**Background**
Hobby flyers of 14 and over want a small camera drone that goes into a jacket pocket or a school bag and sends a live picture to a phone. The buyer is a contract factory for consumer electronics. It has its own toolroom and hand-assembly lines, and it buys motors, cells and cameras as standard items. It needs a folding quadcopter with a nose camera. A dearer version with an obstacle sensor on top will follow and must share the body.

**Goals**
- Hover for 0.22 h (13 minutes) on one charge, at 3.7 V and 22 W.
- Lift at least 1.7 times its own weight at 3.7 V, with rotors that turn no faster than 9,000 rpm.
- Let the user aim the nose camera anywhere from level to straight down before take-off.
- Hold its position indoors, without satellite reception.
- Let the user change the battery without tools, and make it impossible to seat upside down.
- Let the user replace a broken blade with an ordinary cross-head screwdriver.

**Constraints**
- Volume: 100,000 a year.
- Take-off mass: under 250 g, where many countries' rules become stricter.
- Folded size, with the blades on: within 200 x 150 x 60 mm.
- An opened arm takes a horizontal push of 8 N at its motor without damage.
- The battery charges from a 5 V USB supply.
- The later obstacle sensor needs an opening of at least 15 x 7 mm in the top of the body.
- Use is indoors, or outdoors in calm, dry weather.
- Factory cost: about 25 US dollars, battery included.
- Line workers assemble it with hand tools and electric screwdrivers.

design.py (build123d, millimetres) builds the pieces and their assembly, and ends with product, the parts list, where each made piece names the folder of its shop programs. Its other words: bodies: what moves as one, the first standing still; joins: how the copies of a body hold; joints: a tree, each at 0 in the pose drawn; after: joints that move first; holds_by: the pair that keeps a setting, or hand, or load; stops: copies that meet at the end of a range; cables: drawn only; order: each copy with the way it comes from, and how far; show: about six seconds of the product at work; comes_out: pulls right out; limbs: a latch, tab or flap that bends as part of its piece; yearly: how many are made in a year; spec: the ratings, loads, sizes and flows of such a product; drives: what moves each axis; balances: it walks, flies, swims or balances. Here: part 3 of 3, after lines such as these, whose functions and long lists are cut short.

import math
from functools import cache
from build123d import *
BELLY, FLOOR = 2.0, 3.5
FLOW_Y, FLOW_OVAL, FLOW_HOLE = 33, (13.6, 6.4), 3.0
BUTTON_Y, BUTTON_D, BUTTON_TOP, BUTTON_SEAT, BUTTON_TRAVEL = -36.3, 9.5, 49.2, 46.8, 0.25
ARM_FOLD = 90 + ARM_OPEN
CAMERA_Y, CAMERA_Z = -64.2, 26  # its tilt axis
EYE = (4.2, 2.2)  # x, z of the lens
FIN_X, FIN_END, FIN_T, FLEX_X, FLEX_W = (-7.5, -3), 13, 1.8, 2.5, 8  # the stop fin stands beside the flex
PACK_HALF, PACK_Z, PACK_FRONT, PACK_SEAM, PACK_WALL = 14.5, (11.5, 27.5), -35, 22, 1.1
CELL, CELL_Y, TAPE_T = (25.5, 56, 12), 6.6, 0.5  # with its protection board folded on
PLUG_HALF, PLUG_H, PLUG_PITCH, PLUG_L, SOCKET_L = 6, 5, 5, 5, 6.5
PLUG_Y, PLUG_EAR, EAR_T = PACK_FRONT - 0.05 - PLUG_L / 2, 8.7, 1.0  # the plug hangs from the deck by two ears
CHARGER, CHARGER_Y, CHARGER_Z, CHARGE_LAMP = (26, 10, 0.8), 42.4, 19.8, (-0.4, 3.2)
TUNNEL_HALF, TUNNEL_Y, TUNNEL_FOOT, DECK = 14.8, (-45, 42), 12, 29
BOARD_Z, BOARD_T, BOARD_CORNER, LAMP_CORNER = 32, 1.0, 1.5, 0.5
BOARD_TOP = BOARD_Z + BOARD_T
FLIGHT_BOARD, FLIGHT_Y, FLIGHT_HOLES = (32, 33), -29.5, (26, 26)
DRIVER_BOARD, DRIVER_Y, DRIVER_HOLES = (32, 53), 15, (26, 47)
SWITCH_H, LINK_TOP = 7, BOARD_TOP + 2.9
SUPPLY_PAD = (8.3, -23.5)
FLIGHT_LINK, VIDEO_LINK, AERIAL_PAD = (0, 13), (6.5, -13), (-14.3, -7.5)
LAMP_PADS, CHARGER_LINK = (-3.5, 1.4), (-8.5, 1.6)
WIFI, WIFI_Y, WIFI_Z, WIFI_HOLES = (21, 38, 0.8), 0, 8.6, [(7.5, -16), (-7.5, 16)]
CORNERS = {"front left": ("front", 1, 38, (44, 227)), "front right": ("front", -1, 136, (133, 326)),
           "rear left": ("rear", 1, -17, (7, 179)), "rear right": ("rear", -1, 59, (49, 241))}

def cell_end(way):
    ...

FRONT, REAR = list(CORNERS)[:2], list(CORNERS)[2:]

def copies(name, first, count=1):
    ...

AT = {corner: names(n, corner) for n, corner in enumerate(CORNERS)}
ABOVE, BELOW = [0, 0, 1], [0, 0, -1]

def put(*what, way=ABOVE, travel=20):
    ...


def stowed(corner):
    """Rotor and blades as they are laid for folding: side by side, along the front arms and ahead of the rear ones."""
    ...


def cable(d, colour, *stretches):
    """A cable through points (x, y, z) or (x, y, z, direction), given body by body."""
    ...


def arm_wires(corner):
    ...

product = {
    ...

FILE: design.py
    # Supply rails
    #   CELL, 3.7 V, 5.8 A hovering and 19 A at most, from the cell through its protection, the blade plug and two 18 AWG wires to the driver board.
    #     The flight board takes it through a slow 1 A chip fuse and the 7-way link, which also carries the four throttles and the main switch's gate.
    #   VBAT, the same behind the main switch, a transistor on the driver board.
    #     Each motor (2.2 A hovering, 4.5 A at its peak torque): its own six-transistor bridge, a shunt by which its controller holds it to 4.6 A
    #     and shuts it off when it stalls, three 26 AWG wires and the arm's plug. No brakes or encoders.
    #     Each lamp (12 mA): a 0.1 A resettable fuse and a transistor on the driver board, two 26 AWG wires in the same plug.
    #   VIDEO, 3.7 V, 0.35 A, switched on the flight board with a soft start: the WiFi module, by a 4-core lead with its serial line; both cameras hang on it by flex.
    #   +3V3, 0.1 A, from the flight board's regulator: controller, inertial sensor, barometer, radio and the button's lamp.
    #   VBUS, 5 V, 0.3 A, from the battery's own USB socket to its charger, which reads the cell's thermistor by the third wire of its plug.
    # The power button toggles a latch that opens the main switch and the regulator without the controller; the stop command clears the same latch.
    "cables": [
        *[wire for corner in AT for wire in arm_wires(corner)],
        *[cable(1.8, colour, ("frame", [(side * PLUG_PITCH / 2, PLUG_Y + PLUG_L / 2, DECK + 1.2, (0, 1, 0)), (side * SUPPLY_PAD[0], -16, DECK + 1.1, (0, 1, 0)),
                                        (side * SUPPLY_PAD[0], DRIVER_Y + SUPPLY_PAD[1], BOARD_Z, (0, 1, 0.7))])) for side, colour in ((-1, "red"), (1, "black"))],
        *[cable(0.6, colour, ("frame", [(k - 3, FLIGHT_Y + FLIGHT_LINK[1], LINK_TOP, (0, 0, 1)), (k - 3, -9, LINK_TOP + 6.5, (0, 1, 0)), (k - 3, DRIVER_Y - 7, LINK_TOP + 6.5, (0, 1, 0)),
                                        (k - 3, DRIVER_Y, LINK_TOP, (0, 0, -1))]))
          for k, colour in enumerate(("red", "yellow", "white", "white", "white", "white", "black"))],
        *[cable(0.6, colour, ("frame", [(VIDEO_LINK[0] + 1.5 - k, FLIGHT_Y + VIDEO_LINK[1], LINK_TOP, (0, 0, 1)), (8.4 - 0.7 * k, -45.8, BOARD_TOP + 7.5, (0, -1, 0)), (9.2 - 0.7 * k, -49.2, 36, (0, 0, -1)),
                                        *[(9.5 - 0.7 * k, y, z) for y, z in ((-47.5, 22), (-43, 13), (-35, 8.2), (-25, 7.4))], (6.1 - 0.8 * k, -18.4, WIFI_Z, (-0.4, 1, 0.5))]))
          for k, colour in enumerate(("red", "black", "yellow", "white"))],
        cable(0.3, "orange", ("camera", [(EYE[0], CAMERA_Y - 1.4, CAMERA_Z + EYE[1], (0, 1, 0)), (FLEX_X, CAMERA_Y + 7, CAMERA_Z + 2.6, (0, 1, 0)), (FLEX_X, CAMERA_Y + 8.6, CAMERA_Z + 2.8, (0, 1, 0.4))]),  # flex, with a loop for the tilt
              ("frame", [(FLEX_X, -53.6, 34, (0, 0.2, 1)), (FLEX_X, -51.2, 39.5, (0, 1, 0)), (2, -48.8, 34, (0, 0.1, -1)), (1.5, -48, 28), (0, -46, 19), (-1.5, -40, 10.5), (-2, -30, 8), (-2, -18.25, WIFI_Z - 0.6, (0, 1, 0))])),
        cable(0.3, "orange", ("frame", [(4, FLOW_Y - 1, FLOOR + 3, (1, -0.3, 0)), (6.5, FLOW_Y - 7, FLOOR + 4, (0, -1, 0.3)), (4, WIFI_Y + 18.25, WIFI_Z - 0.6, (0, -1, 0))])),
        cable(0.6, "grey", ("frame", [(AERIAL_PAD[0], FLIGHT_Y + AERIAL_PAD[1], BOARD_TOP, (0, 0, 1)), (-16.5, -41, 40, (-0.2, -1, 0.3)), (-17, -63, 41, (0, -1, 0))])),  # radio aerial
        cable(0.8, "grey", ("frame", [(-9.8, 8, WIFI_Z, (0, 1, -0.5)), (-10.3, 16, WIFI_Z - 1.4, (0, 1, 0)), (-9.8, 36, 6.5, (0, 1, 0))])),  # WiFi aerial
        *[cable(1.8, colour, ("battery", [(side * PLUG_PITCH / 2, PACK_FRONT + SOCKET_L, PACK_SEAM, (0, 1, 0)), (side * 4.5, cell_end(-1), PACK_SEAM + 0.5, (0, 1, 0))])) for side, colour in ((-1, "red"), (1, "black"))],
        *[cable(0.6, colour, ("battery", [(CHARGER_LINK[0] + 1 - k, y, z, way) for y, z, way in (
            (cell_end(-1) + 1.5, PACK_Z[0] + PACK_WALL + TAPE_T + CELL[2], (0, 1, 0.3)), (cell_end(-1) + 8, 25.8, (0, 1, 0)), (49, 25.8, (0, 1, 0)), (50.9, 23.9, (0, 0, -1)), (49, 22, (0, -1, 0)),
            (CHARGER_Y + CHARGER_LINK[1] + 2.5, 22, (0, -1, 0)))])) for k, colour in enumerate(("red", "white", "black"))],
    ],
    "order": [
        put("Bottom shell-1"),
        put(*copies("Belly pad", 1, 2), way=BELOW),
        put("Flow camera module-1", "WiFi module-1", travel=40),
        put(*copies("Module screw", 1, 2), travel=40),
        {"group": "camera", "steps": [put("Camera front-1"), put("Front camera module-1", way=[0, 1, 0]), put("Camera back-1", way=[0, 1, 0]), put(*copies("Camera screw", 1, 2), way=[0, 1, 0]),
                                      put("Friction ring-1", way=[1, 0, 0]), put("Friction ring-2", way=[-1, 0, 0])]},
        put("@camera", travel=30),
        # The leads between the boards and the cameras' flexes are plugged as their pieces go in, and have no steps of their own
        put("Battery tunnel-1", travel=35),
        put(*copies("Tunnel screw", 1, 4), travel=35),
        {"group": "driver board", "steps": [put("Driver board-1"), put(*copies("Arm socket", 1, 4))]},
        put("@driver board", "Battery plug-1", travel=25),  # the plug's two leads are soldered to the board on the bench
        put(*copies("Plug screw", 1, 2)),
        {"group": "flight board", "steps": [put("Flight board-1"), put("Power switch-1", "Switch plunger-1")]},
        put("@flight board"),
        put(*copies("Board screw", 1, 8)),
        # An arm's crimped wires are threaded through its sleeve and ring on the bench, and then click into their plug
        *[step for corner, at in AT.items() for step in (
            {"group": f"{corner} cover", "steps": [put(at["cover"]), put(at["lens"])]},
            {"group": f"{corner} arm", "steps": [put(at["arm"]), put(*at["stator"], *at["rotor"]), put(*at["motor_screws"], way=BELOW, travel=30), put(at["lamp"], at["sleeve"], way=BELOW),
                                                 put(f"@{corner} cover", way=BELOW), put(*at["cover_screws"], way=BELOW)]},
            put(f"@{corner} arm", travel=40))],
        put(*copies("Detent spring", 1, 4), travel=30),  # each slides down the ramp of its arm's notch
        *[{"put": [at["plug"]], "path": [[-6.5 * CORNERS[corner][1], 0, 0], [0, 0, 20]]} for corner, at in AT.items()],
        {"group": "button", "steps": [put("Power button-1"), put("Button cap-1")]},
        put("@button"),
        {"group": "top", "steps": [put("Top shell-1"), put("Top panel-1")]},
        put("@top", travel=45),
        put(*copies("Hinge screw", 1, 4), way=BELOW, travel=35),
        put(*[blade for at in AT.values() for blade in at["blades"]]),
        put(*copies("Blade screw", 1, 8)),
        {"group": "battery", "steps": [put("Battery base-1"), put("Cell tape-1", *copies("Cell cushion", 1, 2)), put("Charger board-1"),
                                       put("Battery cell-1", "Battery socket-1"), put("Battery lid-1")]},  # the cell's leads are soldered to the socket on the bench
        put("@battery", way=[0, 1, 0], travel=100),
    ],
    "show": [
        {"move": {"camera tilt": 90}, "seconds": 0.6},
        {"move": {"power button": BUTTON_TRAVEL}, "seconds": 0.2},
        {"move": {"power button": 0}, "light": True, "seconds": 0.2},
        {"move": {f"{corner} rotor": 720 for corner in AT}, "seconds": 2.2, "steady": True},
        {"move": {"camera tilt": 0, **{joint: angle + 720 * joint.endswith("rotor") for corner in AT for joint, angle in stowed(corner).items()}}, "seconds": 1},
        {"move": {f"{corner} fold": ARM_FOLD for corner in FRONT}, "seconds": 1},
        {"move": {f"{corner} fold": ARM_FOLD for corner in REAR}, "seconds": 1},
    ],
    "spec": {"grams": 182, "volts": 3.7, "watts": 22, "run_hours": 0.22, "use": "toy", "rpm": 9000},
}
